**Kick-off: bench heat press for small print shops**

Gift shops and small printers want one hand-worked press that transfers printed designs onto flat goods, dishes and caps. We plan 3,000 a year, sold as a mid-priced product.

**What it must do**
- Transfer prints up to 130 mm across, at up to 220 °C.
- Press with 1.8 kN, adjustable, on work from thin cloth to 15 mm thick.
- Close with one hand and no more than 150 N. It must stay closed by itself, time the pressing and sound a signal. Once released, it must open and stay open unaided.
- Offer a work surface of at least 270 x 200 mm. With the press open, at least 170 mm of its depth must lie clear of the hot face, seen from above, so that nobody lays out work under the heater.
- Allow heater and lower form to be changed without tools. A cap form and an 800 W flat heater will follow and must use the same connections. The press must already be able to hold a cap taut and let it go with one hand.

**Where it stands**
- On a bench in a dry workshop, not bolted down.
- Within 350 mm width and 550 mm depth when ready to press, cables aside. A shelf hangs 800 mm above the bench, and the press must open beneath it.
- One person must be able to carry it: 25 kg at most.
- On an earthed 230 V supply, through a standard appliance cord (IEC 60320 C13).

**Life**
- 150,000 pressings at full force, about 100 a working day for six years.

**Who makes it**
A sheet-metal and welding shop with a small turning section. It has no foundry and no deep-drawing press. We can pay for a handful of small moulds. Final assembly is by hand at a bench.

# The design

**What the force and the free table ask for**

The brief wants 1.8 kN; I size for 2 kN. On a heater 150 mm across, which leaves 10 mm all round a 130 mm print, that is 2,000 / 17,700 = 0.11 N/mm². With 150 N at the hand, 1.8 kN needs a ratio of 12:1.

The harder demand is the 170 mm of clear table. I put the arm's pivot 268 mm behind the heater's centre and use a table 230 mm deep. With the arm open 26 degrees, only the front 80 mm of the table is clear of the heater. Without moving the table, the arm would have to open to about 50 degrees, which takes 42 mm of travel from the lifting struts instead of 24. Swinging the head sideways is worse: at 60 degrees its edge is 268 x sin 60 + 75 = 307 mm from the centre line, and the brief allows 175. So the head tips up and the table slides out 120 mm, which clears 200 mm.

The arm's pivot sits at 169 mm above the bench and the pad's face at 185. The heater therefore comes down almost vertically: over the last 3 mm it wipes sideways by less than 0.2 mm on thin cloth and 0.4 mm on 15 mm work, which should hardly smear the print.

**Force from one hand, and a lock**

A plain lever acting at 268 mm would need to be 3.2 m long for 12:1, and it wouldn't stay down. I use a toggle. The lever turns on a shaft high in the column, and two links of 93 mm push the arm down. As lever and links come into line the ratio climbs, just as the pad begins to resist. The knee goes 2.3 degrees past straight, where a rubber buffer lands on a stop bar across the arm.

At 2 kN the links carry 2,000 x 268 / 171 = 3.1 kN together. Their line then passes 5 mm from the lever's shaft, so about 15 Nm holds the lever down, or 40 N at the grip before friction.

The toggle always shuts at the same place, so work thickness must be taken up elsewhere. An M12 screw in the bridge between the arm's cheeks sets the head's height, and two guide pins stop the head turning. It has 36.6 mm of travel, of which 18.5 mm is above the setting for the bare pad. The pad and the heater's cushion give 3 mm together at full force, so one turn of 1.75 mm changes the force by up to 1.2 kN, less as the frame flexes too. That calls for a large knob, 63 mm across.

Two oil-damped gas struts of 200 N lift the arm onto rubber rests, with 2 mm of stroke to spare.

**Carrying 2 kN round an open frame**

The cheeks are 6 mm S355, 26 mm wide. At the crank each takes 99 Nm, about 147 MPa in bending through the strut's stud hole. The bridge is 12 mm thick and spans 139 mm: 2,000 x 139 / 4 over the section left beside the thread gives 69 MPa. Column sides are 5 mm S355 on two 30 x 30 x 3 tubes. Each tube takes 1,000 N x 197 mm at the column's toe, about 80 MPa.

The sliding table mustn't put this load on ball-bearing runners. Its two uprights stand almost exactly over steel rails on the tubes, and the drawer lies on those rails on 1 mm nylon tape. The runners guide it, hold it home, stop it and keep it from tipping when it is out. They join the drawer through rubber mounts in cross slots, which also absorb the welded base's errors. Rails as well as runners cost more pieces; I accept that to keep the runners small.

**A heater that warms quickly and comes off by hand**

A 10 mm aluminium heating plate of this diameter weighs 0.48 kg and needs 0.48 x 900 x 200 / 250 = 346 s to gain 200 °C at 250 W, before losses. I choose a bought silicone mat, 250 W and meant to run at up to 250 °C, on 10 mm of silicone sponge and a 4 mm steel back. The sponge evens the pressure and insulates the back, which I estimate at 85 °C. A 280 °C thermal fuse sits in a chamber in the sponge.

The heater hangs in two keyholes on slackened thumb screws; slide it forward and it drops out. The table plate holds the aluminium platen with two wing nuts, so other forms fit the same holes.

For caps, a sprung rod with a bow sits between the uprights. Its spring, stretched 10 mm at 4 N/mm, pulls with 40 N. A thumb paddle releases it.

**Mains in the column, display on the lever**

A display in the column would be hidden behind the arm, so the controller rides on the lever. Only low voltage goes there. The inlet, fuse, relay and 12 V supply stay in the column. An 800 W heater draws 3.5 A; the fuse is 5 A, and relay and socket are rated 10 A. Closing the lever works the timer switch.

**Making 3,000 a year**

Nearly all the structure is laser-cut plate and folded sheet, welded and powder coated. Bends have an inside radius of one thickness. Pivot bores are cut small and reamed after welding, so both sides line up, and are masked when coated. Shafts and the pressure screw are turned. Pad and cushion are die-cut. Only three pieces need moulds: pull handle, knob and controller housing. Struts, runners, PTFE-lined bushes, heating mat and electrical units are bought.

**Order of assembly**

Weld and coat the frame, drawer, arm, lever and hold-down separately, then press in the bushes. Fit rests, feet, rails and runners. Fit the hold-down to the drawer, lower the drawer onto its mounts and put their nuts on from below; screw on the steel slab, which covers them; add the table. Wire the column. Hang arm and lever on their shafts, add links, then the struts with the arm raised. Close the cover, hang the heater, plug it in, and test earth and insulation.

**Check against the brief**

- Print size: the 150 mm heater covers 130 mm, but the cushion's chamber and the notch for the lead lie over such a print and leave the mat unbacked there, so full transfer isn't shown; both must be filled round the splices and lead, or bridged. Temperature: the mat is meant to run at up to 250 °C; reaching it evenly is to be tested.
- Force: sized for 2 kN; to be measured. Work thickness: met, 18.5 mm for the 15 asked.
- Hand force: estimated at 126 N for 2 kN; to be tested.
- Stays shut, stays open: met by calculation (open, the struts lift with 400 N x 48.6 mm = 19 Nm against an estimated 10 Nm of weight); to be tested. Opens unaided once the knee is lifted past straight: to be tested. Timing and signal: provided by switch, controller and buzzer, though the buzzer and the board's other components aren't in the model yet; to be tested.
- Work surface: met, 300 x 230 mm for 270 x 200. Clear depth: met with the round heater, 192 mm for the 170 asked, at the lowest head setting.
- Tool-free changes: met, but the head must first be wound down from a thick-work setting to reach the thumb screws, and the heater should be changed cold.
- 800 W heater: fuse, relay and socket carry it by their ratings; its fit and the relay's warming are to be tested.
- Cap holding: to be tested with the cap form. The bow lifts only 22 x sin 25 = 9 mm, which is little for thick caps; the bow must become deeper or its 25 degree swing larger, to suit the cap form.
- Standing unbolted: met by calculation for a steady pull. I estimate 62 to 79 N to open the lever. Without ballast the press would lift at 83 to 89 N, and a jerk would need the other hand on the base, which won't do beside a hot heater. So a 5 kg steel slab, 15 mm thick, is screwed under the front foot bar, 5 mm clear of the bench. Its middle lies 269 mm ahead of the rear feet, and the pull at the grip acts 408 mm from them: the slab adds 49 x 269 / 408 = 32 N, and the press lifts at 115 to 121 N. Opening with a jerk, one-handed, is to be tested.
- Space: met, 300 mm wide (350 allowed), 496 mm deep (550), 710 mm high open (800). Mass: estimated at 24 kg, of which the slab is 5 kg; this is close to the 25 kg allowed; to be weighed, and if it's over, the table plate and deck must get lighter, not the slab.
- Supply: met, C14 inlet.
- Life: the column's toe is the frame's weak place, estimated at 235,000 full pressings; to be tested, as is the life of struts, runners, mat, cushion and pad.
- Moulds: met, three. Cost: not costed.

On first samples I'll watch the controller's cable, which bends to about four diameters when shut (tighter than is usual for a moving cable, so its loop must be widened before release), and the mat over the cushion's 64 x 12 mm chamber, which may mark hard work. The drawer's front corners keep small open bend reliefs.

design.py (build123d, millimetres) builds the pieces and their assembly, and ends with product, the parts list, where each made piece names the folder of its shop programs. Its other words: bodies: what moves as one, the first standing still; joins: how the copies of a body hold; joints: a tree, each at 0 in the pose drawn; holds_by: the pair that keeps a setting, or hand, or load; stops: copies that meet at the end of a range; loops: pins that close a linkage; followers: pushed along until they touch; springs: their two ends; cables: drawn only; order: each copy with the way it comes from, and how far; show: about six seconds of the product at work; in_place: wound, tied or threaded where it sits; carries: the load of its use; yearly: how many are made in a year; spec: the ratings, loads, sizes and flows of such a product. Part 1 of 2:

FILE: design.py
"""Clamshell heat press: toggle lever, gas struts, pressure screw, slide-out table and a round heater."""
from math import acos, atan2, cos, degrees, dist, radians, sin, tan

from build123d import *


# Stock; every bend has an inside radius of one thickness
THIN, SHEET, PLATE, SLAB = 2, 3, 5, 10
M3, M4, M5, M6, M8, M10, M12 = 3, 4, 5, 6, 8, 10, 12
CLEAR = {M3: 3.4, M4: 4.5, M5: 5.5, M6: 6.6, M8: 9}
SUNK = 2.24  # head over thread, ISO 10642
CLINCH_D = 4.2  # hole for a self-clinching nut or standoff M3

# Base
FOOT_D, FOOT_H, FOOT_X, FOOT_YS, FOOT_BAR_W = 50, 20, 102, (-29, 304), 40
BALLAST_T, BALLAST_W, BALLAST_TONGUE, BALLAST_SHOULDER, BALLAST_REAR, BALLAST_SCREW_X = 15, 240, 148, 2, 128, 35  # 5 kg, so that opening the lever doesn't lift the press
TUBE, TUBE_WALL, TUBE_R, TUBE_X = 30, 3, 4, 69  # two tubes with a deck between them
BASE_FRONT, BASE_REAR, DECK_FRONT = -80, 343, 100
TUBE_Z, TUBE_IN, BASE_TOP = FOOT_H + PLATE + TUBE / 2, TUBE_X - TUBE / 2, FOOT_H + PLATE + TUBE
RAIL_W, RAIL_FRONT, RAIL_REAR, TAPE_T = 16, -70, 152, 1  # the drawer lies on the rails on glide tape, right under the uprights
RUNNER_T, RUNNER_H, RUNNER_L, RUNNER_BACK, RUNNER_FRONT, TRAVEL = 10, 22, 200, 1.2, -78, 120
RUNNER_Y, RUNNER_BRACKET_L, RUNNER_BRACKET_W, KEY_HOLE = 10, 160, 30, 8
TUBE_HOLE_YS, RUNNER_HOLE_YS, MOUNT_YS = ((RUNNER_Y - half, RUNNER_Y + half) for half in (60, 45, 70))
MOUNT_X, MOUNT_D, MOUNT_T, MOUNT_SLOT = 26, 9, 3, 2  # rubber mounts in cross slots keep the pressing force off the runners

# Column
COLUMN_X, COLUMN_TOP, COLUMN_TOE, COLUMN_BROW, COLUMN_REAR, COLUMN_KINK, LEAN = 65, 365, 197, 239, 325, 148, 13.5
INSIDE_X, FRONT_Y, COVER_Y = COLUMN_X - PLATE, 241, COLUMN_REAR - THIN
SLANT_L = (COLUMN_TOP - COLUMN_KINK) / cos(radians(LEAN))
SLANT = Pos(0, COVER_Y, COLUMN_KINK) * Rot(LEAN, 0, 0)  # the cover's leaning face
COVER_SCREW_X, COVER_SCREW_UP, COVER_SCREW_Y = 40, SLANT_L - 17, COVER_Y + 10
VENT_Z, SOCKET_Z, SOCKET_D, GROMMET_D = 328, 101, 21, 12
SOCKET_FLAT, GROMMET_TAIL = 9.5, (9, 5)  # the flat keeps the socket from turning
SWITCH_X, SWITCH_Z, SWITCH_T, SWITCH_HOLES, PLUNGER_OUT, PLUNGER_PUSH = 35, 301, 12, [(-7, 4), (7, 4)], 7, 3.5
INLET_X, INLET_Z, INLET_CUT, INLET_PITCH = 25, 104, (28, 48), 40  # IEC 60320 C14 module
RELAY_X, SUPPLY_X, UNIT_UP, RELAY_PITCH, SUPPLY_PITCH = -29, 28, 78, 47.5, 39
BLOCK_UP, BLOCK_PITCH, EARTH_AT, COVER_EARTH, LUG_T = 145, 70, (-35, 275), (-25, 100), 2

# Drawer and table
DRAWER_X, DRAWER_FRONT, DRAWER_REAR, SKIRT, APRON, APRON_L = 89, -88, 114, 15, 39, 35
DRAWER_TOP = BASE_TOP + PLATE + TAPE_T + SHEET
HANDLE_PITCH, HANDLE_Z, HANDLE_OUT, HANDLE_W, HANDLE_H, HANDLE_R, INSERT_D, INSERT_L = 90, 44, 43, 13, 22, 14, 7, 12
PEDESTAL_X, PEDESTAL_Y, TABLE_Z = 71, 49, 170
TABLE_W, TABLE_D, TABLE_R, PAD_T, SQUEEZE = 300, 230, 8, 10, 3  # pad and heater cushion give this much together
TABLE_STUD_X = 35  # two wing nuts free the table for another lower form

# Cap hold-down
BAIL_D, BAIL_Y, BAIL_Z, BAIL_LEFT, BAIL_RIGHT, BAIL_THREAD, BAIL_LIFT = 6, -2, 92, -76, 136, 10, 25
BOW_X, BOW_DEPTH, BOW_ANGLE, BOW_R, DIP_X, DIP_ANGLE = 56, 22, 60, 9, 19, 40  # the dip in the bow is the spring's crank
BAIL_BUSH_D, BAIL_SLOT, NOTCH_Y, NOTCH_ROOF, PADDLE_H = 9, 6.6, 6, 105, 16
BAIL_FLANGE = 0.8  # the bushes' flanges lie outside the uprights, behind the paddle and the clip
POST_Y, POST_W, EYE_Z, SPRING_D, SPRING_WIRE, SPRING_COILS, SPRING_FREE = -43, 14, 84, 15, 2, 18, 62

# Linkage; points are (y, z). Arm and lever are drawn shut, each about its own pivot
ARM_AT, LEVER_AT, STRUT_AT, OPEN, PAST = (268, 169), (251, 349), (221, 140), 26, 1
ARM_RISE, CRANK, LINK_PIN, NOSE, CHEEK_W, CRANK_RS, LINK_L, LINK_W = 104, -114, -219, -283, 26, (20, 50), 93, 24
BAR_X, BAR_T, BAR_W, BOSS_R, GAP = 69.5, 6, 22, 13, 0.25
PIVOT_D, SHAFT_D, STUB_L, STUB_PITCH, RELIEF_D, RELIEF_W = 12, 11.9, 11.5, 1, 8.4, 1.5
WASHER_T, SPACER_L = 2, 4
BUSH_D, LEAD_IN = 14, 0.4  # seat of a wrapped bush, ISO 3547
LINK_X = BAR_X + BAR_T + WASHER_T + 2 * GAP
NUT_X = LINK_X + BAR_T + WASHER_T + 2 * GAP
GRIP_AT, GRIP_D = (-384, -33), 36
GRIP_TUBE, GRIP_WALL, GRIP_BORE, GRIP_ROD_L = 14, 2.5, 12.5, 168  # the foam is stretched over a tube
STRAP_Y, STRAP_Z, STRAP_W, STRAP_T, BUFFER_H = -161, -53, 25, 8, 10  # the strap is thick enough for a hand's full force on the stop
STRUT_X, BALL_D, CYLINDER_D, CYLINDER_L, ROD_D, SOCKET_L, STROKE = 88, 10, 18, 110, 8, 19, 40
REST_D, REST_L, REST_UP, STROKE_SPARE = 14, 10, 108, 2  # the open arm rests on two rubber rings before the struts run out


def turned(point, angle, about=(0, 0)):
    """A point (y, z) turned about x and moved to a pivot."""
    c, s = cos(radians(angle)), sin(radians(angle))
    return about[0] + point[0] * c - point[1] * s, about[1] + point[0] * s + point[1] * c


def heading(a, b):
    """The turn about x that points -y from a to b."""
    return degrees(atan2(a[1] - b[1], a[0] - b[0]))


PIN_SHUT, PIN_AT = (turned((LINK_PIN, ARM_RISE), a, ARM_AT) for a in (0, -OPEN))
KNEE_L, REACH = dist(LEVER_AT, PIN_SHUT) - LINK_L, dist(LEVER_AT, PIN_AT)
KNEE_SHUT = heading(LEVER_AT, PIN_SHUT) + PAST  # the toggle locks with its knee 2.3 degrees past straight
KNEE_OPEN = heading(LEVER_AT, PIN_AT) - degrees(acos((KNEE_L**2 + REACH**2 - LINK_L**2) / (2 * KNEE_L * REACH)))
SWING = KNEE_SHUT - KNEE_OPEN
KNEE, KNEE_AT = turned((-KNEE_L, 0), KNEE_SHUT), turned((-KNEE_L, 0), KNEE_OPEN, LEVER_AT)
BALL_AT = turned((CRANK, ARM_RISE), -OPEN, ARM_AT)
STRUT_L = dist(STRUT_AT, BALL_AT)
REST_AT = turned((-REST_UP, (CHEEK_W + REST_D) / 2), heading(ARM_AT, BALL_AT), ARM_AT)
STOP_Y, STOP_TOP, STOP_W = LEVER_AT[0] + STRAP_Y - ARM_AT[0], LEVER_AT[1] + STRAP_Z - BUFFER_H - ARM_AT[1], 30

# Head; heights are above the arm's pivot
BRIDGE_Z, BRIDGE_T, BRIDGE_FRONT, BRIDGE_REAR = 97, 12, -17, 37
GUIDE_X, GUIDE_Y, GUIDE_D, GUIDE_HOLE, GUIDE_L = 35, 25, 6, 6.5, 65
CARRIER_Z, CARRIER_W, CARRIER_D, THUMB_X, THUMB_D, THUMB_H = 53, 110, 84, 20, 20, 12
KEYHOLE_L, NUT_WAY, TONGUE_W = 17, 17, 56  # the heater hangs in keyholes by its slack thumb screws, and goes in one way round only
BRACKET_X, BRACKET_D, BRACKET_H = 48, 40, 32
HEATER_D, BACK_T, CUSHION_T, BACKING_T, MAT_T, TAIL_W, TAIL_OUT = 150, 4, 10, 1.5, 1, 30, 28
TAIL_IN, TAIL_T, TAIL_SCREW_X, TAIL_SCREW_IN, TAIL_GRIP = 21, 8.5, 9.5, 10, 5
CHAMBER, FUSE_X, FUSE_D, FUSE_L = (64, 12), 18, 5, 16  # room in the cushion for splices, thermal fuse and earth lug
CHAMBER_Y = HEATER_D / 2 - TAIL_IN - CHAMBER[1] / 2
HEATER_EARTH, TAIL_SCREW_Y = (-22, CHAMBER_Y), HEATER_D / 2 - TAIL_SCREW_IN
BACK_Z = -BRACKET_H - BACK_T
MAT_Z = BACK_Z - CUSHION_T
FACE_Z = MAT_Z - BACKING_T - MAT_T
PITCH, THREAD_L, NECK_D, NECK_L, SCREW_L, TIP_L, TIP_THREAD, THRUST_T = 1.75, 56, 9.4, 3, 108, 20, 15, 1.6
SHANK_D = 14  # its shoulder lands on the bridge before the guide pins' heads do
KNOB_D, KNOB_H, KNOB_WALL, HUB_D, HUB_L, FLUTES, RIBS, RIB_T, DRAFT = 63, 19, 3.5, 20, 22, 18, 6, 2.4, 1
KNOB_Z = SCREW_L + KNOB_WALL - KNOB_H
HEAD_DOWN = CARRIER_Z + PLATE + THRUST_T + THREAD_L + NECK_L - BRIDGE_Z - BRIDGE_T
HEAD_UP = BRIDGE_Z - CARRIER_Z - PLATE - THUMB_H
HEAD_SET = TABLE_Z + PLATE + PAD_T - SQUEEZE - ARM_AT[1] - CARRIER_Z - FACE_Z  # lift for pressing on the bare pad

# Controller, on the lever
BOX_W, BOX_L, BOX_H, BOX_WALL, BOX_R, BROW_L, BROW_DROP, LIP_H = 120, 123, 37, 2.5, 5, 26, 5, 11
BOX_ON_LEVER = Rot(42, 0, 0) * Pos(0, -33.5, 37.5)
BOX_SCREWS, BOX_CABLE_Y, FINGER_W, EAR_Y, EAR_L = (90, 92), -7, 18, -25, 62
WELL_D, WELL_WALL = 7, 1.6  # the housing's screws go in from above
DISPLAY, GLASS, WINDOW, DISPLAY_HOLES, DISPLAY_Y = (100, 62), (85, 55, 5), (76, 51), (94, 55), 4
BOARD, BOARD_T, BOARD_HOLES, BOARD_Y, STANDOFF_L = (76, 50), 1.6, (68, 42), 29, 8
GRILLE_AT = (20, 46)  # over the buzzer
GLASS_GAP = 0.3  # the housing doesn't press on the touch glass
DISPLAY_Z, BOARD_TOP = BOX_H - BOX_WALL - GLASS_GAP - GLASS[2] - BOARD_T, STANDOFF_L - THIN + BOARD_T

UP, DOWN = (Align.CENTER, Align.CENTER, Align.MIN), (Align.CENTER, Align.CENTER, Align.MAX)
SIDES = (-1, 1)


def corners(size):
    return [(i * size[0] / 2, j * size[1] / 2) for i in SIDES for j in SIDES]


def band(points, width, radius):
    """A bar of even width with round ends along a rounded path."""
    with BuildSketch() as bar:
        with BuildLine():
            FilletPolyline(*points, radius=radius)
            offset(amount=width / 2)
        make_face()
    return bar.sketch


def folded(points, t):
    """The section of a bent sheet from the corners of its middle line."""
    with BuildSketch() as section:
        with BuildLine():
            FilletPolyline(*points, radius=1.5 * t)
        trace(line_width=t)
    return section.sketch


def channel(half, height, t):
    """The section of a sheet bent to an arch: outside sizes, its top at 0."""
    with BuildSketch() as section:
        with Locations((0, -height)):
            RectangleRounded(2 * half, 2 * height, 2 * t)
            RectangleRounded(2 * (half - t), 2 * (height - t), t, mode=Mode.SUBTRACT)
        split(bisect_by=Plane.XZ.offset(height), keep=Keep.BOTTOM)
    return section.sketch


# ---------------------------------------------------------------- frame

def make_base_tube():
    with BuildPart() as tube:
        with BuildSketch(Plane.XZ.offset(-BASE_REAR)):
            RectangleRounded(TUBE, TUBE, TUBE_R)
            offset(amount=-TUBE_WALL, mode=Mode.SUBTRACT)
        extrude(amount=BASE_REAR - BASE_FRONT)
        for y in TUBE_HOLE_YS:  # for the rail above and the runner inside
            with Locations(Pos(0, y, 0), Pos(0, y, 0) * Rot(0, 90, 0)):
                Cylinder(M3 / 2, TUBE, align=UP, mode=Mode.SUBTRACT)
    return tube.part


def make_foot_bar():
    with BuildPart() as bar:
        with BuildSketch():
            SlotCenterToCenter(2 * FOOT_X, FOOT_BAR_W)
            with GridLocations(2 * BALLAST_SCREW_X, 0, 2, 1):  # for the ballast; the rear bar is the same piece
                Circle(M6 / 2, mode=Mode.SUBTRACT)
            with GridLocations(2 * FOOT_X, 0, 2, 1):
                Circle(CLEAR[M6] / 2, mode=Mode.SUBTRACT)
        extrude(amount=PLATE)
    return bar.part


def make_ballast():
    """Its tongue reaches forward between the front feet; its upper face is z = 0."""
    wide, narrow = BALLAST_W / 2, BALLAST_TONGUE / 2
    with BuildPart() as ballast:
        with BuildSketch() as outline:
            Polygon((-narrow, BASE_FRONT), (narrow, BASE_FRONT), (narrow, BALLAST_SHOULDER), (wide, BALLAST_SHOULDER),
                    (wide, BALLAST_REAR), (-wide, BALLAST_REAR), (-wide, BALLAST_SHOULDER), (-narrow, BALLAST_SHOULDER), align=None)
            fillet(outline.vertices(), 6)
        extrude(amount=-BALLAST_T)
        with Locations(*[Pos(s * BALLAST_SCREW_X, FOOT_YS[0], -BALLAST_T) * Rot(180, 0, 0) for s in SIDES]):
            CounterSinkHole(CLEAR[M6] / 2, SUNK * M6 / 2, counter_sink_angle=90)
    return ballast.part


def make_deck():
    with BuildPart() as deck:
        with BuildSketch(Plane.YZ):
            rear = BASE_REAR + THIN - SHEET / 2
            add(folded([(DECK_FRONT, -SHEET / 2), (rear, -SHEET / 2), (rear, -TUBE)], SHEET))
        extrude(amount=TUBE_IN, both=True)
        with Locations(*[(s * COVER_SCREW_X, COVER_SCREW_Y) for s in SIDES]):
            Hole(M3 / 2)
        with Locations(EARTH_AT):
            Hole(M4 / 2)
    return deck.part


def make_rail():
    with BuildPart() as rail:
        with BuildSketch():
            with Locations((0, (RAIL_FRONT + RAIL_REAR) / 2)):
                RectangleRounded(RAIL_W, RAIL_REAR - RAIL_FRONT, 3)
        extrude(amount=PLATE)
        with Locations(*[(0, y, PLATE) for y in TUBE_HOLE_YS]):
            CounterSinkHole(CLEAR[M3] / 2, SUNK * M3 / 2, counter_sink_angle=90)
    return rail.part


def make_column_side():
    with BuildPart() as side:
        with BuildSketch(Plane.YZ) as outline:
            crown = COLUMN_REAR - SLANT_L * sin(radians(LEAN))
            Polygon((COLUMN_TOE, BASE_TOP), (COLUMN_REAR, BASE_TOP), (COLUMN_REAR, COLUMN_KINK), (crown, COLUMN_TOP), (COLUMN_BROW, COLUMN_TOP), align=None)
            fillet(outline.vertices().group_by(Axis.Y)[-1], 4)
            with Locations(ARM_AT, LEVER_AT):
                Circle(PIVOT_D / 2, mode=Mode.SUBTRACT)
            with Locations(STRUT_AT):
                Circle(CLEAR[M8] / 2, mode=Mode.SUBTRACT)
            with Locations(REST_AT):
                Circle(M6 / 2, mode=Mode.SUBTRACT)
        extrude(amount=PLATE / 2, both=True)
    return side.part


def make_column_front():
    with BuildPart() as front:
        with BuildSketch(Plane.YZ):
            y, z = FRONT_Y + THIN / 2, COLUMN_TOP - THIN / 2
            lip = turned((-1.5 * THIN, COVER_SCREW_UP - 8), LEAN, (COVER_Y, COLUMN_KINK))
            add(folded([(y, BASE_TOP), (y, z), (lip[0] - (z - lip[1]) * tan(radians(LEAN)), z), lip], THIN))
        extrude(amount=INSIDE_X, both=True)
        with BuildSketch(Plane.XZ.offset(-FRONT_Y)):
            with Locations((0, VENT_Z)):
                RectangleRounded(2 * INSIDE_X - 8, 5, 1)
            with Locations((0, SOCKET_Z)):
                Circle(SOCKET_D / 2)
                with Locations((0, SOCKET_FLAT)):
                    Rectangle(SOCKET_D, SOCKET_D, align=(Align.CENTER, Align.MIN), mode=Mode.SUBTRACT)
            with Locations((0, SWITCH_Z)):
                Circle(GROMMET_D / 2)
            with Locations(*[(SWITCH_X + x, SWITCH_Z + z) for x, z in SWITCH_HOLES]):
                Circle(CLINCH_D / 2)
        extrude(amount=-THIN, mode=Mode.SUBTRACT)
        with Locations(*[on_slant(s * COVER_SCREW_X, COVER_SCREW_UP) for s in SIDES]):
            Hole(CLINCH_D / 2, 2 * THIN)
    return front.part


def on_slant(x, up, out=0):
    """A place on the cover's leaning face, z pointing out of the column."""
    return SLANT * Pos(x, out, up) * Rot(-90, 0, 0)


def make_cover():
    with BuildPart() as cover:
        with BuildSketch(Plane.YZ):
            y, z = COVER_Y - THIN / 2, BASE_TOP + THIN / 2
            kink = (y, COLUMN_KINK - THIN / 2 * tan(radians(LEAN / 2)))
            add(folded([(BASE_REAR - 4, z), (y, z), kink, turned((0, SLANT_L - 7), LEAN, kink)], THIN))
        extrude(amount=INSIDE_X - 0.5, both=True)
        with BuildSketch(Plane.XZ.offset(-COVER_Y)):
            with Locations((INLET_X, INLET_Z)):
                RectangleRounded(*INLET_CUT, 1)
                with GridLocations(INLET_PITCH, 0, 2, 1):
                    Circle(CLINCH_D / 2)
            with Locations(COVER_EARTH):
                Circle(M4 / 2)
        extrude(amount=THIN, mode=Mode.SUBTRACT)
        for s in SIDES:
            with Locations((s * COVER_SCREW_X, COVER_SCREW_Y, BASE_TOP + THIN), on_slant(s * COVER_SCREW_X, COVER_SCREW_UP)):
                Hole(CLEAR[M3] / 2, THIN)
            with Locations(on_slant(RELAY_X, UNIT_UP + s * RELAY_PITCH / 2)):
                Hole(M4 / 2, THIN)
            with Locations(on_slant(SUPPLY_X, UNIT_UP + s * SUPPLY_PITCH / 2)):
                Hole(CLEAR[M3] / 2, THIN)
            with Locations(on_slant(s * BLOCK_PITCH / 2, BLOCK_UP)):
                Hole(M3 / 2, THIN)
    return cover.part


# ---------------------------------------------------------------- drawer and table

def make_drawer():
    bend = 2 * SHEET
    with BuildPart() as drawer:
        with BuildSketch(Plane.XZ.offset(-DRAWER_REAR)):
            add(channel(DRAWER_X, SKIRT, SHEET))
        extrude(amount=DRAWER_REAR - DRAWER_FRONT - bend)
        with BuildSketch(Plane.YZ):
            y = DRAWER_FRONT + SHEET / 2
            add(folded([(0, -SHEET / 2), (y, -SHEET / 2), (y, -APRON)], SHEET))
        extrude(amount=DRAWER_X - bend, both=True)
        with Locations((0, DRAWER_FRONT, -bend)):  # the corners close up to the bend reliefs
            Box(2 * (DRAWER_X - SHEET) - 1.2, SHEET, APRON - bend, align=(Align.CENTER, Align.MIN, Align.MAX))
            with GridLocations(2 * DRAWER_X - SHEET, 0, 2, 1):
                Box(SHEET, APRON_L, APRON - bend, align=(Align.CENTER, Align.MIN, Align.MAX))
        with Locations(*[Pos(s * HANDLE_PITCH / 2, DRAWER_FRONT, HANDLE_Z - DRAWER_TOP) * Rot(90, 0, 0) for s in SIDES]):
            Hole(CLEAR[M5] / 2, SHEET)
        with Locations(*[(s * MOUNT_X, y) for y in MOUNT_YS for s in SIDES]):  # flush studs
            Hole(M4 / 2, SHEET)
    return drawer.part


def make_runner_bracket():
    """An angle; its origin is on the runner's middle line, on the face that bears on the slide."""
    top = DRAWER_TOP - SHEET - MOUNT_T - TUBE_Z
    with BuildPart() as bracket:
        with BuildSketch(Plane.XZ):
            add(folded([(SHEET / 2, 1 - RUNNER_H / 2), (SHEET / 2, top - SHEET / 2), (RUNNER_BRACKET_W, top - SHEET / 2)], SHEET))
        extrude(amount=RUNNER_BRACKET_L / 2, both=True)
        for ys, d in ((RUNNER_HOLE_YS, CLEAR[M4]), (TUBE_HOLE_YS, KEY_HOLE)):
            with Locations(*[Pos(0, y - RUNNER_Y, 0) * Rot(0, 90, 0) for y in ys]):
                Hole(d / 2)
        with BuildSketch(Plane.XY.offset(top)):
            with Locations(*[(TUBE_IN - RUNNER_T - MOUNT_X, y - RUNNER_Y) for y in MOUNT_YS]):
                SlotCenterToCenter(MOUNT_SLOT, MOUNT_D)
        extrude(amount=-SHEET, mode=Mode.SUBTRACT)
    return bracket.part


def make_handle():
    with BuildPart() as handle:
        with BuildLine():
            x = HANDLE_PITCH / 2
            FilletPolyline((-x, 0), (-x, -HANDLE_OUT), (x, -HANDLE_OUT), (x, 0), radius=HANDLE_R)
        with BuildSketch(Plane.XZ):
            with Locations((-x, 0)):
                Ellipse(HANDLE_W / 2, HANDLE_H / 2)
        sweep()
        with Locations(*[Pos(s * x, 0, 0) * Rot(-90, 0, 0) for s in SIDES]):
            Hole(INSERT_D / 2, INSERT_L)
    return handle.part


def make_upright():
    top = TABLE_Z - PLATE
    with BuildPart() as upright:
        with BuildSketch(Plane.YZ):
            with BuildLine():
                FilletPolyline((PEDESTAL_Y, top), (PEDESTAL_Y, NOTCH_ROOF), (NOTCH_Y, NOTCH_ROOF), (NOTCH_Y, 76), (20, 70), (20, DRAWER_TOP), radius=[14, 6, 4, 3])
                Polyline((20, DRAWER_TOP), (-PEDESTAL_Y, DRAWER_TOP), (-PEDESTAL_Y, top), (PEDESTAL_Y, top))
            make_face()
            with Locations((BAIL_Y, BAIL_Z)):  # the bail goes in through the slot after coating, and its bush shuts it in
                Circle(BAIL_BUSH_D / 2, mode=Mode.SUBTRACT)
                Rectangle(NOTCH_Y - BAIL_Y, BAIL_SLOT, align=(Align.MIN, Align.CENTER), mode=Mode.SUBTRACT)
        extrude(amount=SHEET / 2, both=True)
    return upright.part

def make_table_plate():
    with BuildPart() as plate:
        with BuildSketch():
            RectangleRounded(2 * PEDESTAL_X + 12, 2 * PEDESTAL_Y + 12, 5)
            with GridLocations(2 * TABLE_STUD_X, 0, 2, 1):
                Circle(CLEAR[M6] / 2, mode=Mode.SUBTRACT)
        extrude(amount=-PLATE)
    return plate.part


def make_platen():
    with BuildPart() as platen:
        with BuildSketch():
            RectangleRounded(TABLE_W, TABLE_D, TABLE_R)
        extrude(amount=PLATE)
        with GridLocations(2 * TABLE_STUD_X, 0, 2, 1):  # flush studs
            Hole(M6 / 2)
    return platen.part


def make_pad():
    with BuildPart() as pad:
        with BuildSketch():
            RectangleRounded(TABLE_W, TABLE_D, TABLE_R)
        extrude(amount=PAD_T)
    return pad.part


def bail_path():
    """The corners of the rod's middle line."""
    half = [(DIP_X, BOW_DEPTH, 0), (BOW_X - BOW_DEPTH / tan(radians(BOW_ANGLE)), BOW_DEPTH, 0), (BOW_X, 0, 0)]
    return [(BAIL_LEFT, 0, 0), *[(-x, y, z) for x, y, z in half[::-1]], (0, BOW_DEPTH, -DIP_X * tan(radians(DIP_ANGLE))), *half, (BAIL_RIGHT, 0, 0)]


def make_bail():
    with BuildPart() as bail:
        with BuildLine():
            FilletPolyline(*bail_path(), radius=BOW_R)
        with BuildSketch(Plane.YZ.offset(BAIL_LEFT)):
            Circle(BAIL_D / 2)
        sweep()
    return bail.part

def make_paddle():
    """The thumb tab lies ahead of the axis; the web's rear foot stands on the drawer, its front foot ends the lift."""
    face, floor, rear, front = -PEDESTAL_X - 1, DRAWER_TOP - BAIL_Z, -2, -22
    root, neck = face - 2 * THIN, PADDLE_H - 2 * THIN
    with BuildPart() as paddle:
        with BuildSketch(Plane.YZ.offset(face)):
            Polygon((rear, neck), (front, neck), turned((-6, floor), -BAIL_LIFT), (12, floor), (8, 4), align=None)
            Circle(BAIL_D / 2 + 0.1, mode=Mode.SUBTRACT)
        extrude(amount=-THIN)
        with BuildSketch(Plane.XZ.offset(-rear)):
            x, z = face - THIN / 2, PADDLE_H - THIN / 2
            add(folded([(x, neck - THIN), (x, z), (root - THIN, z)], THIN))
            split(bisect_by=Plane.XZ.offset(-neck), keep=Keep.BOTTOM)
        extrude(amount=rear - front)
        with BuildSketch(Plane.XY.offset(PADDLE_H)):
            with BuildLine():
                FilletPolyline((root, rear), (-105, rear), (-145, -10), (-106, -38), (root - 6, front), (root, front), radius=[40, 4, 15, 6])
                Line((root, front), (root, rear))
            make_face()
        extrude(amount=-THIN)
    return paddle.part


def make_spring_post():
    with BuildPart() as post:
        with BuildSketch(Plane.XZ) as outline:
            Rectangle(POST_W, EYE_Z - DRAWER_TOP + 2.5, align=(Align.CENTER, Align.MIN))
            fillet(outline.vertices().group_by(Axis.Y)[-1], 2)
            with Locations((0, EYE_Z - DRAWER_TOP - 5.5)):  # the spring's hook goes round the web above
                Circle(3, mode=Mode.SUBTRACT)
        extrude(amount=SHEET)
    return post.part


DIP = DIP_X * tan(radians(DIP_ANGLE)) - BOW_R * (1 / cos(radians(DIP_ANGLE)) - 1)
HOOK_AT = (BAIL_Y + BOW_DEPTH + (BAIL_D + SPRING_WIRE) / 2, BAIL_Z - DIP)
EYE_AT = (POST_Y - SHEET - SPRING_WIRE + 0.1, EYE_Z)
SPRING_L = dist(HOOK_AT, EYE_AT)


def make_spring():
    """The coils as a plain tube, with a hook at each end; its length runs to the middle of the hooks' wire."""
    r = (SPRING_D - SPRING_WIRE) / 2
    with BuildPart() as spring:
        with Locations((0, 0, SPRING_L / 2)):
            Cylinder(SPRING_D / 2, SPRING_L - 4 * r + SPRING_WIRE)
            Hole(SPRING_D / 2 - SPRING_WIRE)
        with BuildSketch(Plane.XZ):
            with Locations((0, r), (0, SPRING_L - r)):
                Circle(SPRING_D / 2)
                Circle(SPRING_D / 2 - SPRING_WIRE, mode=Mode.SUBTRACT)
            with Locations((r, SPRING_L / 2)):
                Rectangle(0.9 * SPRING_WIRE, SPRING_L - 2 * r)
            Rectangle(2 * SPRING_D, SPRING_L, align=(Align.CENTER, Align.MIN), mode=Mode.INTERSECT)
        extrude(amount=SPRING_WIRE / 2, both=True)
    return spring.part


# ---------------------------------------------------------------- linkage

def make_cheek():
    with BuildPart() as cheek:
        with BuildSketch(Plane.YZ):
            for radius in CRANK_RS:  # tight outside the crank, gentle inside, where the stress is highest
                add(band([(0, 0), (CRANK, ARM_RISE), (NOSE, ARM_RISE)], CHEEK_W, radius))
            for at, d in (((0, 0), BUSH_D), ((LINK_PIN, ARM_RISE), PIVOT_D), ((CRANK, ARM_RISE), CLEAR[M8])):
                with Locations(at):
                    Circle(d / 2, mode=Mode.SUBTRACT)
        extrude(amount=BAR_T / 2, both=True)
    return cheek.part


def make_bridge():
    with BuildPart() as bridge:
        with Locations((0, BRIDGE_FRONT, 0)):
            Box(2 * BAR_X, BRIDGE_REAR - BRIDGE_FRONT, BRIDGE_T, align=(Align.CENTER, Align.MIN, Align.MIN))
        Hole(M12 / 2)
        with Locations(*[(s * GUIDE_X, GUIDE_Y) for s in SIDES]):
            Hole(GUIDE_HOLE / 2)
    return bridge.part


def make_stop_bar():  # the lever's buffer lands on it
    with BuildPart() as bar:
        Box(2 * BAR_X, STOP_W, SLAB, align=DOWN)
    return bar.part


def make_lever_bar():
    with BuildPart() as bar:
        with BuildSketch(Plane.YZ):
            level = STRAP_Z + BAR_W / 2
            add(band([(0, 0), (-52, 5), (KNEE[0], level), (-190, level), (-303, -20), GRIP_AT], BAR_W, [25, 15, 150, 300]))
            with Locations((0, 0), KNEE):
                Circle(BOSS_R)
            for at, d in (((0, 0), BUSH_D), (KNEE, PIVOT_D), (GRIP_AT, CLEAR[M8])):
                with Locations(at):
                    Circle(d / 2, mode=Mode.SUBTRACT)
        extrude(amount=BAR_T / 2, both=True)
    return bar.part


def make_strap():
    with BuildPart() as strap:
        Box(2 * BAR_X, STRAP_W, STRAP_T, align=UP)
        Hole(M4 / 2)
    return strap.part


def make_link():
    with BuildPart() as link:
        with BuildSketch(Plane.YZ):
            with Locations((-LINK_L / 2, 0)):
                SlotCenterToCenter(LINK_L, LINK_W)
                with GridLocations(LINK_L, 0, 2, 1):
                    Circle(BUSH_D / 2, mode=Mode.SUBTRACT)
        extrude(amount=BAR_T / 2, both=True)
    return link.part


def shaft(half):
    """The nuts tighten on the shoulders, so the joint stays free."""
    with BuildPart() as pin:
        Cylinder(M10 / 2, 2 * (half + STUB_L))
        chamfer(pin.edges().filter_by(GeomType.CIRCLE), 1)
        Cylinder(M10 / 2, 2 * (half + RELIEF_W), mode=Mode.SUBTRACT)
        Cylinder(RELIEF_D / 2, 2 * (half + RELIEF_W))
        Cylinder(SHAFT_D / 2, 2 * half)
        chamfer(pin.edges().filter_by(GeomType.CIRCLE).group_by(SortBy.RADIUS)[-1], LEAD_IN)
    return pin.part


def make_pivot_shaft():
    return shaft(LINK_X)


def make_link_shaft():
    return shaft(NUT_X)


def ring(outer, bore, length, align=UP):
    with BuildPart() as part:
        Cylinder(outer / 2, length, align=align)
        Hole(bore / 2)
    return part.part


def make_grip_tube():
    return ring(GRIP_TUBE, GRIP_TUBE - 2 * GRIP_WALL, 2 * BAR_X)


def make_grip():
    return ring(GRIP_D, GRIP_BORE, 2 * BAR_X)


# ---------------------------------------------------------------- head

def make_pressure_screw():
    with BuildPart() as screw:
        with BuildSketch(Plane.XZ):
            r, tip, neck, shank = M12 / 2, M8 / 2, NECK_D / 2, SHANK_D / 2
            Polygon((0, -TIP_L), (tip - 1, -TIP_L), (tip, 1 - TIP_L), (tip, 0), (r - 0.5, 0), (r, 0.5), (r, THREAD_L), (neck, THREAD_L),
                    (neck, THREAD_L + NECK_L), (shank, THREAD_L + NECK_L), (shank, SCREW_L), (0, SCREW_L), align=None)
        revolve()
    return screw.part


def knob_body():
    slope = tan(radians(DRAFT))
    with BuildPart() as body:
        Cone(KNOB_D / 2, KNOB_D / 2 - slope * KNOB_H, KNOB_H, align=UP)
        fillet(body.edges().sort_by(Axis.Z)[-1], 2)
        with PolarLocations(KNOB_D / 2 + 7, FLUTES, 10):
            Cone(8, 8 + slope * KNOB_H, KNOB_H, align=UP, mode=Mode.SUBTRACT)
        with BuildSketch():
            Circle(HUB_D / 2)
            with PolarLocations(HUB_D / 2, RIBS):
                Rectangle(5, RIB_T)
        extrude(amount=-HUB_L, taper=DRAFT)
    return body.part


def make_knob():
    with BuildPart() as knob:
        add(knob_body())
        with BuildSketch():
            Circle(KNOB_D / 2 - KNOB_WALL)
            Circle(HUB_D / 2, mode=Mode.SUBTRACT)
            with PolarLocations(KNOB_D / 4, RIBS):
                Rectangle(KNOB_D / 2, RIB_T, mode=Mode.SUBTRACT)
        extrude(amount=KNOB_H - KNOB_WALL, taper=DRAFT, mode=Mode.SUBTRACT)
        with Locations((0, 0, KNOB_H - KNOB_WALL)):  # moulded round the screw's knurled end
            Cylinder(SHANK_D / 2, SCREW_L, align=DOWN, mode=Mode.SUBTRACT)
    return knob.part


def make_carrier():
    with BuildPart() as carrier:
        with BuildSketch():
            RectangleRounded(CARRIER_W, CARRIER_D, 6)
            Circle(CLEAR[M8] / 2, mode=Mode.SUBTRACT)
            with GridLocations(2 * THUMB_X, 0, 2, 1):
                with Locations((0, -KEYHOLE_L / 2)):
                    SlotCenterToCenter(KEYHOLE_L, CLEAR[M5], rotation=90, mode=Mode.SUBTRACT)
                with Locations((0, -KEYHOLE_L)):
                    Circle(THUMB_D / 2 + 0.5, mode=Mode.SUBTRACT)
            with Locations(*[(s * GUIDE_X, GUIDE_Y) for s in SIDES]):
                Circle(M5 / 2, mode=Mode.SUBTRACT)
        extrude(amount=PLATE)
    return carrier.part


def make_heater_bracket():
    with BuildPart() as bracket:
        with BuildSketch(Plane.XZ):
            add(channel(BRACKET_X, BRACKET_H, PLATE))
        extrude(amount=BRACKET_D / 2, both=True)
        with BuildSketch():  # a tongue ties the two sides together behind the way for the screw's nut
            with Locations((0, BRACKET_D / 2)):
                RectangleRounded(TONGUE_W, BRACKET_D, 8)
        extrude(amount=-PLATE)
        with BuildSketch():
            with Locations((0, KEYHOLE_L / 2)):
                SlotCenterToCenter(KEYHOLE_L, NUT_WAY, rotation=90)
        extrude(amount=-PLATE, mode=Mode.SUBTRACT)
        with GridLocations(2 * THUMB_X, 0, 2, 1):
            Hole(M5 / 2)
    return bracket.part


def make_heater_back():
    with BuildPart() as back:
        Cylinder(HEATER_D / 2, BACK_T, align=UP)
        with Locations(*[(s * TAIL_SCREW_X, TAIL_SCREW_Y) for s in SIDES]):
            Hole(M3 / 2)
        with Locations(HEATER_EARTH):
            Hole(M4 / 2)
    return back.part


def make_heater_cushion():
    """Silicone sponge that evens the pressure and keeps the mat's heat from the back."""
    with BuildPart() as cushion:
        with BuildSketch():
            Circle(HEATER_D / 2)
            with Locations((0, CHAMBER_Y)):
                RectangleRounded(*CHAMBER, 3, mode=Mode.SUBTRACT)
                Rectangle(TAIL_W, HEATER_D / 2, align=(Align.CENTER, Align.MIN), mode=Mode.SUBTRACT)
        extrude(amount=CUSHION_T)
    return cushion.part


# ---------------------------------------------------------------- controller

def make_controller_floor():
    with BuildPart() as floor:
        with BuildSketch(Plane.YZ):
            y = -BOX_L / 2 - 1.5 * THIN
            add(folded([(BOX_L / 2, -THIN / 2), (y, -THIN / 2), (y, LIP_H)], THIN))
        extrude(amount=BOX_W / 2, both=True)
        with Locations((0, EAR_Y, 0)):  # ears, welded to the lever bars
            Box(2 * BAR_X, EAR_L, THIN, align=DOWN)
        with Locations((0, BOX_CABLE_Y)):
            Hole(GROMMET_D / 2)
        with Locations(*corners(BOX_SCREWS), *[(x, y + BOARD_Y) for x, y in corners(BOARD_HOLES)]):
            Hole(CLINCH_D / 2)
    return floor.part


def make_switch_finger():
    shut = Pos(0, FRONT_Y - SWITCH_T - PLUNGER_OUT + PLUNGER_PUSH - FINGER_W / 2 - LEVER_AT[0], SWITCH_Z - LEVER_AT[1])
    tip = (BOX_ON_LEVER.inverse() * shut).position
    with BuildPart() as finger:
        with BuildSketch(Plane.YZ):
            with Locations((tip.Y, tip.Z)):
                Circle(FINGER_W / 2)
                Rectangle(FINGER_W, -THIN - tip.Z, align=(Align.CENTER, Align.MIN))
        extrude(amount=PLATE / 2, both=True)
    return finger.part


def housing_body(inset=0):
    with BuildPart() as body:
        with BuildSketch():
            RectangleRounded(BOX_W - 2 * inset, BOX_L - 2 * inset, BOX_R - inset)
        extrude(amount=BOX_H - inset, taper=DRAFT)
        with BuildSketch(Plane.YZ):
            y, z = BROW_L - BOX_L / 2, BOX_H - inset
            with BuildLine():
                FilletPolyline((0, z), (y, z), (y - 2 * BROW_L, z - 2 * BROW_DROP), radius=80 - inset)
                Polyline((y - 2 * BROW_L, z - 2 * BROW_DROP), (y - 2 * BROW_L, 2 * z), (0, 2 * z), (0, z))
            make_face()
        extrude(amount=BOX_W, both=True, mode=Mode.SUBTRACT)
        top = body.faces().filter_by(lambda f: f.normal_at().Z > 0.5)
        fillet([e for e in top.edges() if sum(e in f.edges() for f in top) == 1], 3.5 - inset)
        r = WELL_D / 2 + inset * WELL_WALL / BOX_WALL
        with Locations(*[(x, y, BOX_WALL - inset) for x, y in corners(BOX_SCREWS)]):
            Cone(r, r + BOX_H * tan(radians(DRAFT)), BOX_H, align=UP, mode=Mode.SUBTRACT)
    return body.part


def make_housing():
    with BuildPart() as bosses:
        with Locations(*[(x, y + DISPLAY_Y, DISPLAY_Z + BOARD_T) for x, y in corners(DISPLAY_HOLES)]):
            Cone(2.4, 2.6, 2 * GLASS[2], align=UP)
        add(housing_body(BOX_WALL / 2), mode=Mode.INTERSECT)
    with BuildPart() as housing:
        add(housing_body())
        add(housing_body(BOX_WALL), mode=Mode.SUBTRACT)
        add(bosses.part)
        with Locations(*corners(BOX_SCREWS)):
            Hole(CLEAR[M3] / 2)
        with Locations(*[(x, y + DISPLAY_Y, DISPLAY_Z) for x, y in corners(DISPLAY_HOLES)]):
            Cylinder(0.85, BOARD_T + GLASS[2] + 1, align=UP, mode=Mode.SUBTRACT)
        with BuildSketch(Plane.XY.offset(BOX_H - BOX_WALL)):
            with Locations((0, DISPLAY_Y)):
                RectangleRounded(*WINDOW, 2)
        extrude(amount=BOX_WALL, taper=3, mode=Mode.SUBTRACT)
        with Locations((*GRILLE_AT, BOX_H)):
            with GridLocations(4.5, 4.5, 4, 3):
                Hole(1.25, BOX_WALL)
    return housing.part


def make_board():
    with BuildPart() as board:
        Box(*BOARD, BOARD_T, align=UP)
        with Locations(*corners(BOARD_HOLES)):
            Hole(1.6)
    return board.part


# ---------------------------------------------------------------- bought parts

def stack(*steps, z=0, bore=0):
    """Round steps (diameter, length), one on the other from z upward."""
    with BuildPart() as part:
        for d, length in steps:
            with Locations((0, 0, z)):
                Cylinder(d / 2, length, align=UP)
            z += length
        if bore:
            Hole(bore / 2)
    return part.part


def make_screw(d, length, head_d, head_h):
    with BuildPart() as screw:
        add(stack((d, length), (head_d, head_h), z=-length))
        fillet(screw.edges().sort_by(Axis.Z)[-1], 0.7 * head_h)
    return screw.part


def make_sunk_screw(d, length):
    with BuildPart() as screw:
        Cylinder(d / 2, length, align=DOWN)
        Cone(d / 2, SUNK * d / 2, (SUNK - 1) * d / 2, align=DOWN)
    return screw.part


def make_nut(d, flats, height, dome=False, nylon=0):
    with BuildPart() as nut:
        with BuildSketch():
            RegularPolygon(flats / 2, 6, major_radius=False)
        extrude(amount=height)
        if nylon:
            Cylinder(0.44 * flats, height + nylon, align=UP)
        if dome:
            Cylinder(0.475 * flats, 2 * d, align=UP)
            fillet(nut.edges().sort_by(Axis.Z)[-1], 0.45 * flats)
        Cylinder(d / 2, 1.2 * d if dome else height + nylon, align=UP, mode=Mode.SUBTRACT)
    return nut.part


def make_wing_nut():
    with BuildPart() as nut:
        Cone(6, 4.8, 7.8, align=UP)
        with BuildSketch(Plane.XZ):
            Polygon((4, 2), (15, 10), (15, 13.8), (10, 15.6), (4, 7.8), align=None)
            mirror(about=Plane.YZ)
        extrude(amount=1.2, both=True)
        Hole(M6 / 2)
    return nut.part


def make_foot():
    with BuildPart() as foot:
        Cylinder(FOOT_D / 2, FOOT_H - 4, align=UP)
        fillet(foot.edges().filter_by(GeomType.CIRCLE), 3)
        add(stack((34, FOOT_H), (M6, PLATE + 6)))
    return foot.part


def make_tube_plug():
    bore = TUBE - 2 * TUBE_WALL
    with BuildPart() as plug:
        with BuildSketch():
            RectangleRounded(TUBE, TUBE, TUBE_R)
        extrude(amount=THIN)
        with BuildSketch():
            RectangleRounded(bore - 2, bore - 2, 2)
            offset(amount=-1.5, mode=Mode.SUBTRACT)
        extrude(amount=-12)
        with BuildSketch(*[Plane.XY.offset(z) for z in (-4, -7, -10)]):  # barbs, 0.5 a side over the bore when free, drawn as fitted
            RectangleRounded(bore + 0.08, bore + 0.08, 2)
            offset(amount=-2, mode=Mode.SUBTRACT)
        extrude(amount=-0.8)
    return plug.part


def make_runner_track():
    with BuildPart() as track:
        with Locations((0, RUNNER_FRONT, 0)):
            Box(RUNNER_T - 1, RUNNER_L, RUNNER_H, align=(Align.MIN, Align.MIN, Align.CENTER))
        with Locations((RUNNER_BACK, RUNNER_FRONT, 0)):
            Box(6.6, RUNNER_L - 2, RUNNER_H - 2.4, align=(Align.MIN, Align.MIN, Align.CENTER), mode=Mode.SUBTRACT)
            Box(RUNNER_T, RUNNER_L - 2, 14, align=(Align.MIN, Align.MIN, Align.CENTER), mode=Mode.SUBTRACT)
            Box(3.6, 3, 10, align=(Align.MIN, Align.MIN, Align.CENTER))  # front stop
        with Locations(*[Pos(0, y, 0) * Rot(0, 90, 0) for y in TUBE_HOLE_YS]):
            Hole(CLEAR[M3] / 2)
    return track.part


def make_runner_slide():
    with BuildPart() as slide:
        with Locations((5, RUNNER_FRONT, 0)):
            Box(2.7, RUNNER_L - 2, RUNNER_H - 2.6, align=(Align.MIN, Align.MIN, Align.CENTER))
            Box(RUNNER_T - 5, RUNNER_L - 2, 13.6, align=(Align.MIN, Align.MIN, Align.CENTER))
        with Locations((5, RUNNER_FRONT + 3 + TRAVEL, 0)):
            Box(1.4, 4, 10, align=(Align.MAX, Align.MIN, Align.CENTER))  # meets the front stop
        for ys, d in ((TUBE_HOLE_YS, KEY_HOLE), (RUNNER_HOLE_YS, M4)):
            with Locations(*[Pos(0, y, 0) * Rot(0, 90, 0) for y in ys]):
                Hole(d / 2)
    return slide.part


def ball_socket():
    """For a 10 mm ball; open toward -x, its neck along +z."""
    with BuildPart() as socket:
        Sphere(7.5)
        Cylinder(5, SOCKET_L, align=UP)
        Sphere(BALL_D / 2 + 0.05, mode=Mode.SUBTRACT)
        Cylinder(4.2, BALL_D, align=UP, rotation=(0, -90, 0), mode=Mode.SUBTRACT)
    return socket.part


def make_strut_cylinder():
    with BuildPart() as cylinder:
        add(stack((CYLINDER_D, CYLINDER_L - SOCKET_L), z=STRUT_L - CYLINDER_L))
        fillet(cylinder.edges().filter_by(GeomType.CIRCLE), 2)
        with Locations((0, 0, STRUT_L - CYLINDER_L + 20)):  # crimp that holds the rod guide
            Torus(CYLINDER_D / 2 + 0.8, 1.5, mode=Mode.SUBTRACT)
        add(stack((ROD_D + 0.1, 30), (15, 50), z=STRUT_L - CYLINDER_L), mode=Mode.SUBTRACT)
    return cylinder.part


def make_strut_rod():
    with BuildPart() as rod:
        add(ball_socket())
        add(stack((ROD_D, STRUT_L - CYLINDER_L + 30 + STROKE_SPARE - SOCKET_L), (14.9, 6), z=SOCKET_L))
    return rod.part


def make_ball_stud(height):
    """10 mm ball on M8; its collar bears at z = 0."""
    with BuildPart() as stud:
        add(stack((M8, 13), (6, height), z=-13))
        with BuildSketch():
            RegularPolygon(6.5, 6, major_radius=False)
        extrude(amount=height - 8.5)
        with Locations((0, 0, height)):
            Sphere(BALL_D / 2)
    return stud.part


def make_buffer():
    with BuildPart() as buffer:
        Cone(9, 7, BUFFER_H, align=UP)
        with Locations((0, 0, BUFFER_H)):
            CounterBoreHole(CLEAR[M4] / 2, 4.5, BUFFER_H / 2)
    return buffer.part

def make_thumb_screw():
    with BuildPart() as screw:
        add(stack((M5, 16), (THUMB_D, THUMB_H), z=-16))
        with PolarLocations(THUMB_D / 2 + 1.2, 12):
            Cylinder(2, THUMB_H, align=UP, mode=Mode.SUBTRACT)
    return screw.part


def make_strain_relief():
    """Its flat root is screwed under the heater's back, at z = 0; the lead leaves along +y."""
    with BuildPart() as relief:
        Box(TAIL_W, TAIL_IN, TAIL_T, align=(Align.CENTER, Align.MAX, Align.MAX))
        for y, size in ((0, (TAIL_W, TAIL_T)), (TAIL_OUT - 10, (14, 10)), (TAIL_OUT, (13, 10))):
            with BuildSketch(Plane.XZ.offset(-y)):
                with Locations((0, -TAIL_T / 2)):
                    RectangleRounded(*size, 3)
        loft(ruled=True)
        with Locations(*[Pos(s * TAIL_SCREW_X, -TAIL_SCREW_IN, -TAIL_T) * Rot(180, 0, 0) for s in SIDES]):
            CounterBoreHole(CLEAR[M3] / 2, 3.5, TAIL_T - TAIL_GRIP)
    return relief.part


def make_grommet(flange, bore):
    """For a 2 mm panel, whose outer face is z = 0; a cable tie squeezes the tail onto the cable."""
    return stack(GROMMET_TAIL, (GROMMET_D + 3, 1.5), (GROMMET_D, THIN), (flange, 3), z=-THIN - 1.5 - GROMMET_TAIL[1], bore=bore)

def make_bail_bush():
    """Slit, so that it springs over the rod; its flange bears at z = 0."""
    with BuildPart() as bush:
        add(stack((BAIL_BUSH_D, SHEET), (10.5, BAIL_FLANGE), z=-SHEET, bore=BAIL_D + 0.3))
        Box(BAIL_BUSH_D, 1.5, 4 * SHEET, align=(Align.MIN, Align.CENTER, Align.CENTER), mode=Mode.SUBTRACT)
    return bush.part


def make_heater_socket():
    with BuildPart() as socket:
        add(stack((SOCKET_D - 0.2, 16), (28, 3), (20, 10), z=-16))
        with Locations((0, SOCKET_FLAT - 0.1, 0)):
            Box(SOCKET_D, SOCKET_D, 16, align=(Align.CENTER, Align.MIN, Align.MAX), mode=Mode.SUBTRACT)
    return socket.part


def unit(size, holes, d, ears=0):
    """A boxed unit standing on z = 0, with screw holes; ears: its thickness under the screws' heads."""
    with BuildPart() as box:
        Box(*size, align=UP)
        with Locations(*holes):
            Cylinder(d / 2, size[2] if ears else 6, align=UP, mode=Mode.SUBTRACT)
        if 0 < ears < size[2]:
            with Locations(*[(x, y, ears) for x, y in holes]):
                Box(11, 11, size[2], align=UP, mode=Mode.SUBTRACT)
    return box.part


def make_switch():
    with BuildPart() as switch:
        with Locations((-3, 1)):
            Box(32, 16, SWITCH_T, align=UP)
        with Locations(*SWITCH_HOLES):
            Hole(CLEAR[M3] / 2)
        add(stack((7.2, PLUNGER_OUT + 2), (5.2, 2), z=SWITCH_T - PLUNGER_OUT - 4), mode=Mode.SUBTRACT)
    return switch.part


def make_inlet():
    with BuildPart() as inlet:
        Box(INLET_CUT[0] - 0.6, INLET_CUT[1] - 0.6, 28, align=DOWN)
        with BuildSketch():
            RectangleRounded(INLET_PITCH + 9, INLET_CUT[1] + 8, 4)
            with GridLocations(INLET_PITCH, 0, 2, 1):
                Circle(CLEAR[M3] / 2, mode=Mode.SUBTRACT)
        extrude(amount=3)
        with Locations((0, 12, 3)):  # C14 mouth
            Box(24.5, 16.5, 17, align=DOWN, mode=Mode.SUBTRACT)
        with Locations((-7, 14, -14), (7, 14, -14), (0, 10, -14)):
            Box(2, 4, 14, align=UP)
        with Locations((0, -16, 3)):  # rocker
            Box(19, 12, 4, align=UP)
    return inlet.part


def make_display():
    with BuildPart() as display:
        Box(*DISPLAY, BOARD_T, align=UP)
        Box(*GLASS[:2], BOARD_T + GLASS[2], align=UP)
        with Locations(*corners(DISPLAY_HOLES)):
            Hole(1.3)
    return display.part


# ---------------------------------------------------------------- places

ARM = Pos(0, *ARM_AT) * Rot(-OPEN, 0, 0)
LEVER = Pos(0, *LEVER_AT) * Rot(-SWING, 0, 0)
HEAD = ARM * Pos(0, -ARM_AT[0], CARRIER_Z)  # over the middle of the table when shut
SCREW = HEAD * Pos(0, 0, PLATE + THRUST_T)
BOX = LEVER * BOX_ON_LEVER
BAIL = Pos(0, BAIL_Y, BAIL_Z)
FLIP, FORWARD, BACKWARD = Rot(180, 0, 0), Rot(90, 0, 0), Rot(-90, 0, 0)
SWITCH = Pos(SWITCH_X, FRONT_Y, SWITCH_Z) * FORWARD
INLET = Pos(INLET_X, COVER_Y, INLET_Z) * BACKWARD
SOCKET = Pos(0, FRONT_Y, SOCKET_Z) * FORWARD
RELAY, SUPPLY, BLOCK = (on_slant(x, up, -THIN) * FLIP for x, up in ((RELAY_X, UNIT_UP), (SUPPLY_X, UNIT_UP), (0, BLOCK_UP)))
TAIL = HEAD * Pos(0, HEATER_D / 2, BACK_Z)
FUSE = HEAD * Pos(FUSE_X - FUSE_L / 2, CHAMBER_Y, MAT_Z + FUSE_D / 2) * Rot(0, 90, 0)
AXLES = [(ARM_AT, LINK_X), (LEVER_AT, LINK_X), (KNEE_AT, NUT_X), (PIN_AT, NUT_X)]
STRUT_TILT = heading(STRUT_AT, BALL_AT) + 90


def pair(x, y=0, z=0):
    return [Pos(s * x, y, z) for s in SIDES]


def outward(x, at):
    """A left and a right place on an axis across the press, z pointing outward."""
    return [Pos(s * x, *at) * Rot(0, s * 90, 0) for s in SIDES]


RUNNERS = [Pos(-TUBE_IN, 0, TUBE_Z), Pos(TUBE_IN, 0, TUBE_Z) * Rot(0, 180, 0)]
STRUTS = [Pos(s * STRUT_X, *STRUT_AT) * Rot(STRUT_TILT, 0, 0) * Rot(0, 0, 90 - s * 90) for s in SIDES]
MOUNTS = [p * FLIP for y in MOUNT_YS for p in pair(MOUNT_X, y, DRAWER_TOP)]
FEET = [p for y in FOOT_YS for p in pair(FOOT_X, y)]
EARTHS = [Pos(*EARTH_AT, BASE_TOP), Pos(COVER_EARTH[0], COVER_Y - THIN, COVER_EARTH[1]) * FORWARD, HEAD * Pos(*HEATER_EARTH, BACK_Z) * FLIP]
GROMMETS = [Pos(0, FRONT_Y, SWITCH_Z) * FORWARD, BOX * Pos(0, BOX_CABLE_Y, -THIN) * FLIP]
CLINCHED = [*[on_slant(s * COVER_SCREW_X, COVER_SCREW_UP, -THIN) for s in SIDES], *[SWITCH * Pos(*at) for at in SWITCH_HOLES], *[INLET * p for p in pair(INLET_PITCH / 2)],
            *[BOX * Pos(*at) for at in corners(BOX_SCREWS)]]

if __name__ == "__main__":
    base_tube, column_side, cheek, lever_bar, link = make_base_tube(), make_column_side(), make_cheek(), make_lever_bar(), make_link()
    m3x6, m3x8, m3x16 = (make_screw(M3, length, 5.6, 2.4) for length in (6, 8, 16))
    m5x12, m4_stud, m4_nut = make_screw(M5, 12, 9.5, 2.75), stack((M4, 12)), make_nut(M4, 7, 3.2, nylon=1.8)
    washer, thrust_washer = ring(20, 12.2, WASHER_T), ring(16, 8.4, THRUST_T)
    assembly = Compound(children=[
        *[Pos(s * TUBE_X, 0, TUBE_Z) * Rot(0, -45 - 45 * s, 0) * base_tube for s in SIDES],  # Base tube
        *[Pos(0, y, FOOT_H) * make_foot_bar() for y in FOOT_YS],  # Foot bar
        Pos(0, 0, BASE_TOP) * make_deck(),  # Deck-1
        *[p * column_side for p in pair(COLUMN_X - PLATE / 2)],  # Column side
        Pos() * make_column_front(),  # Column front-1
        *[p * way * make_tube_plug() for y, way in ((BASE_FRONT, FORWARD), (BASE_REAR, BACKWARD)) for p in pair(TUBE_X, y, TUBE_Z)],  # Tube plug
        *[p * make_foot() for p in FEET],  # Foot
        *[p * Pos(0, 0, FOOT_H + PLATE) * make_nut(M6, 10, 4.8, True) for p in FEET],  # Foot nut
        Pos(0, 0, FOOT_H) * make_ballast(),  # Ballast-1
        *[p * FLIP * make_sunk_screw(M6, 20) for p in pair(BALLAST_SCREW_X, FOOT_YS[0], FOOT_H - BALLAST_T)],  # Ballast screw
        *[p * make_rail() for p in pair(TUBE_X, 0, BASE_TOP)],  # Rail
        *[p * make_sunk_screw(M3, 8) for y in TUBE_HOLE_YS for p in pair(TUBE_X, y, BASE_TOP + PLATE)],  # Rail screw
        *[p * make_runner_track() for p in RUNNERS],  # Runner track
        *[p * make_runner_slide() for p in RUNNERS],  # Runner slide
        *[p * Pos(RUNNER_BACK, y, 0) * Rot(0, 90, 0) * make_screw(M3, 5, 5.7, 1.65) for p in RUNNERS for y in TUBE_HOLE_YS],  # Track screw
        *[Pos(s * (TUBE_IN - RUNNER_T), RUNNER_Y, TUBE_Z) * Rot(0, 0, 90 + 90 * s) * make_runner_bracket() for s in SIDES],  # Runner bracket
        *[p * Pos(RUNNER_T + SHEET, y, 0) * Rot(0, 90, 0) * make_screw(M4, 8, 7.6, 2.2) for p in RUNNERS for y in RUNNER_HOLE_YS],  # Drawer screw
        Pos(0, 0, DRAWER_TOP) * make_drawer(),  # Drawer-1
        *[p * Box(RAIL_W, DRAWER_REAR - BASE_FRONT, TAPE_T, align=(Align.CENTER, Align.MAX, Align.MAX)) for p in pair(TUBE_X, DRAWER_REAR, DRAWER_TOP - SHEET)],  # Glide tape
        *[p * stack((M4, 20)) for p in MOUNTS],  # Mount stud
        *[p * stack((14, MOUNT_T), (MOUNT_D, SHEET), (14, MOUNT_T), z=SHEET, bore=4.2) for p in MOUNTS],  # Drawer mount
        *[p * stack((12, 1), z=2 * (SHEET + MOUNT_T), bore=4.3) for p in MOUNTS],  # Mount washer
        *[p * Pos(0, 0, 2 * (SHEET + MOUNT_T) + 1) * m4_nut for p in MOUNTS],  # Mount nut
        *[p * make_upright() for p in pair(PEDESTAL_X - SHEET / 2)],  # Upright
        Pos(0, 0, TABLE_Z) * make_table_plate(),  # Table plate-1
        Pos(0, POST_Y, DRAWER_TOP) * make_spring_post(),  # Spring post-1
        Pos(0, DRAWER_FRONT, HANDLE_Z) * make_handle(),  # Handle-1
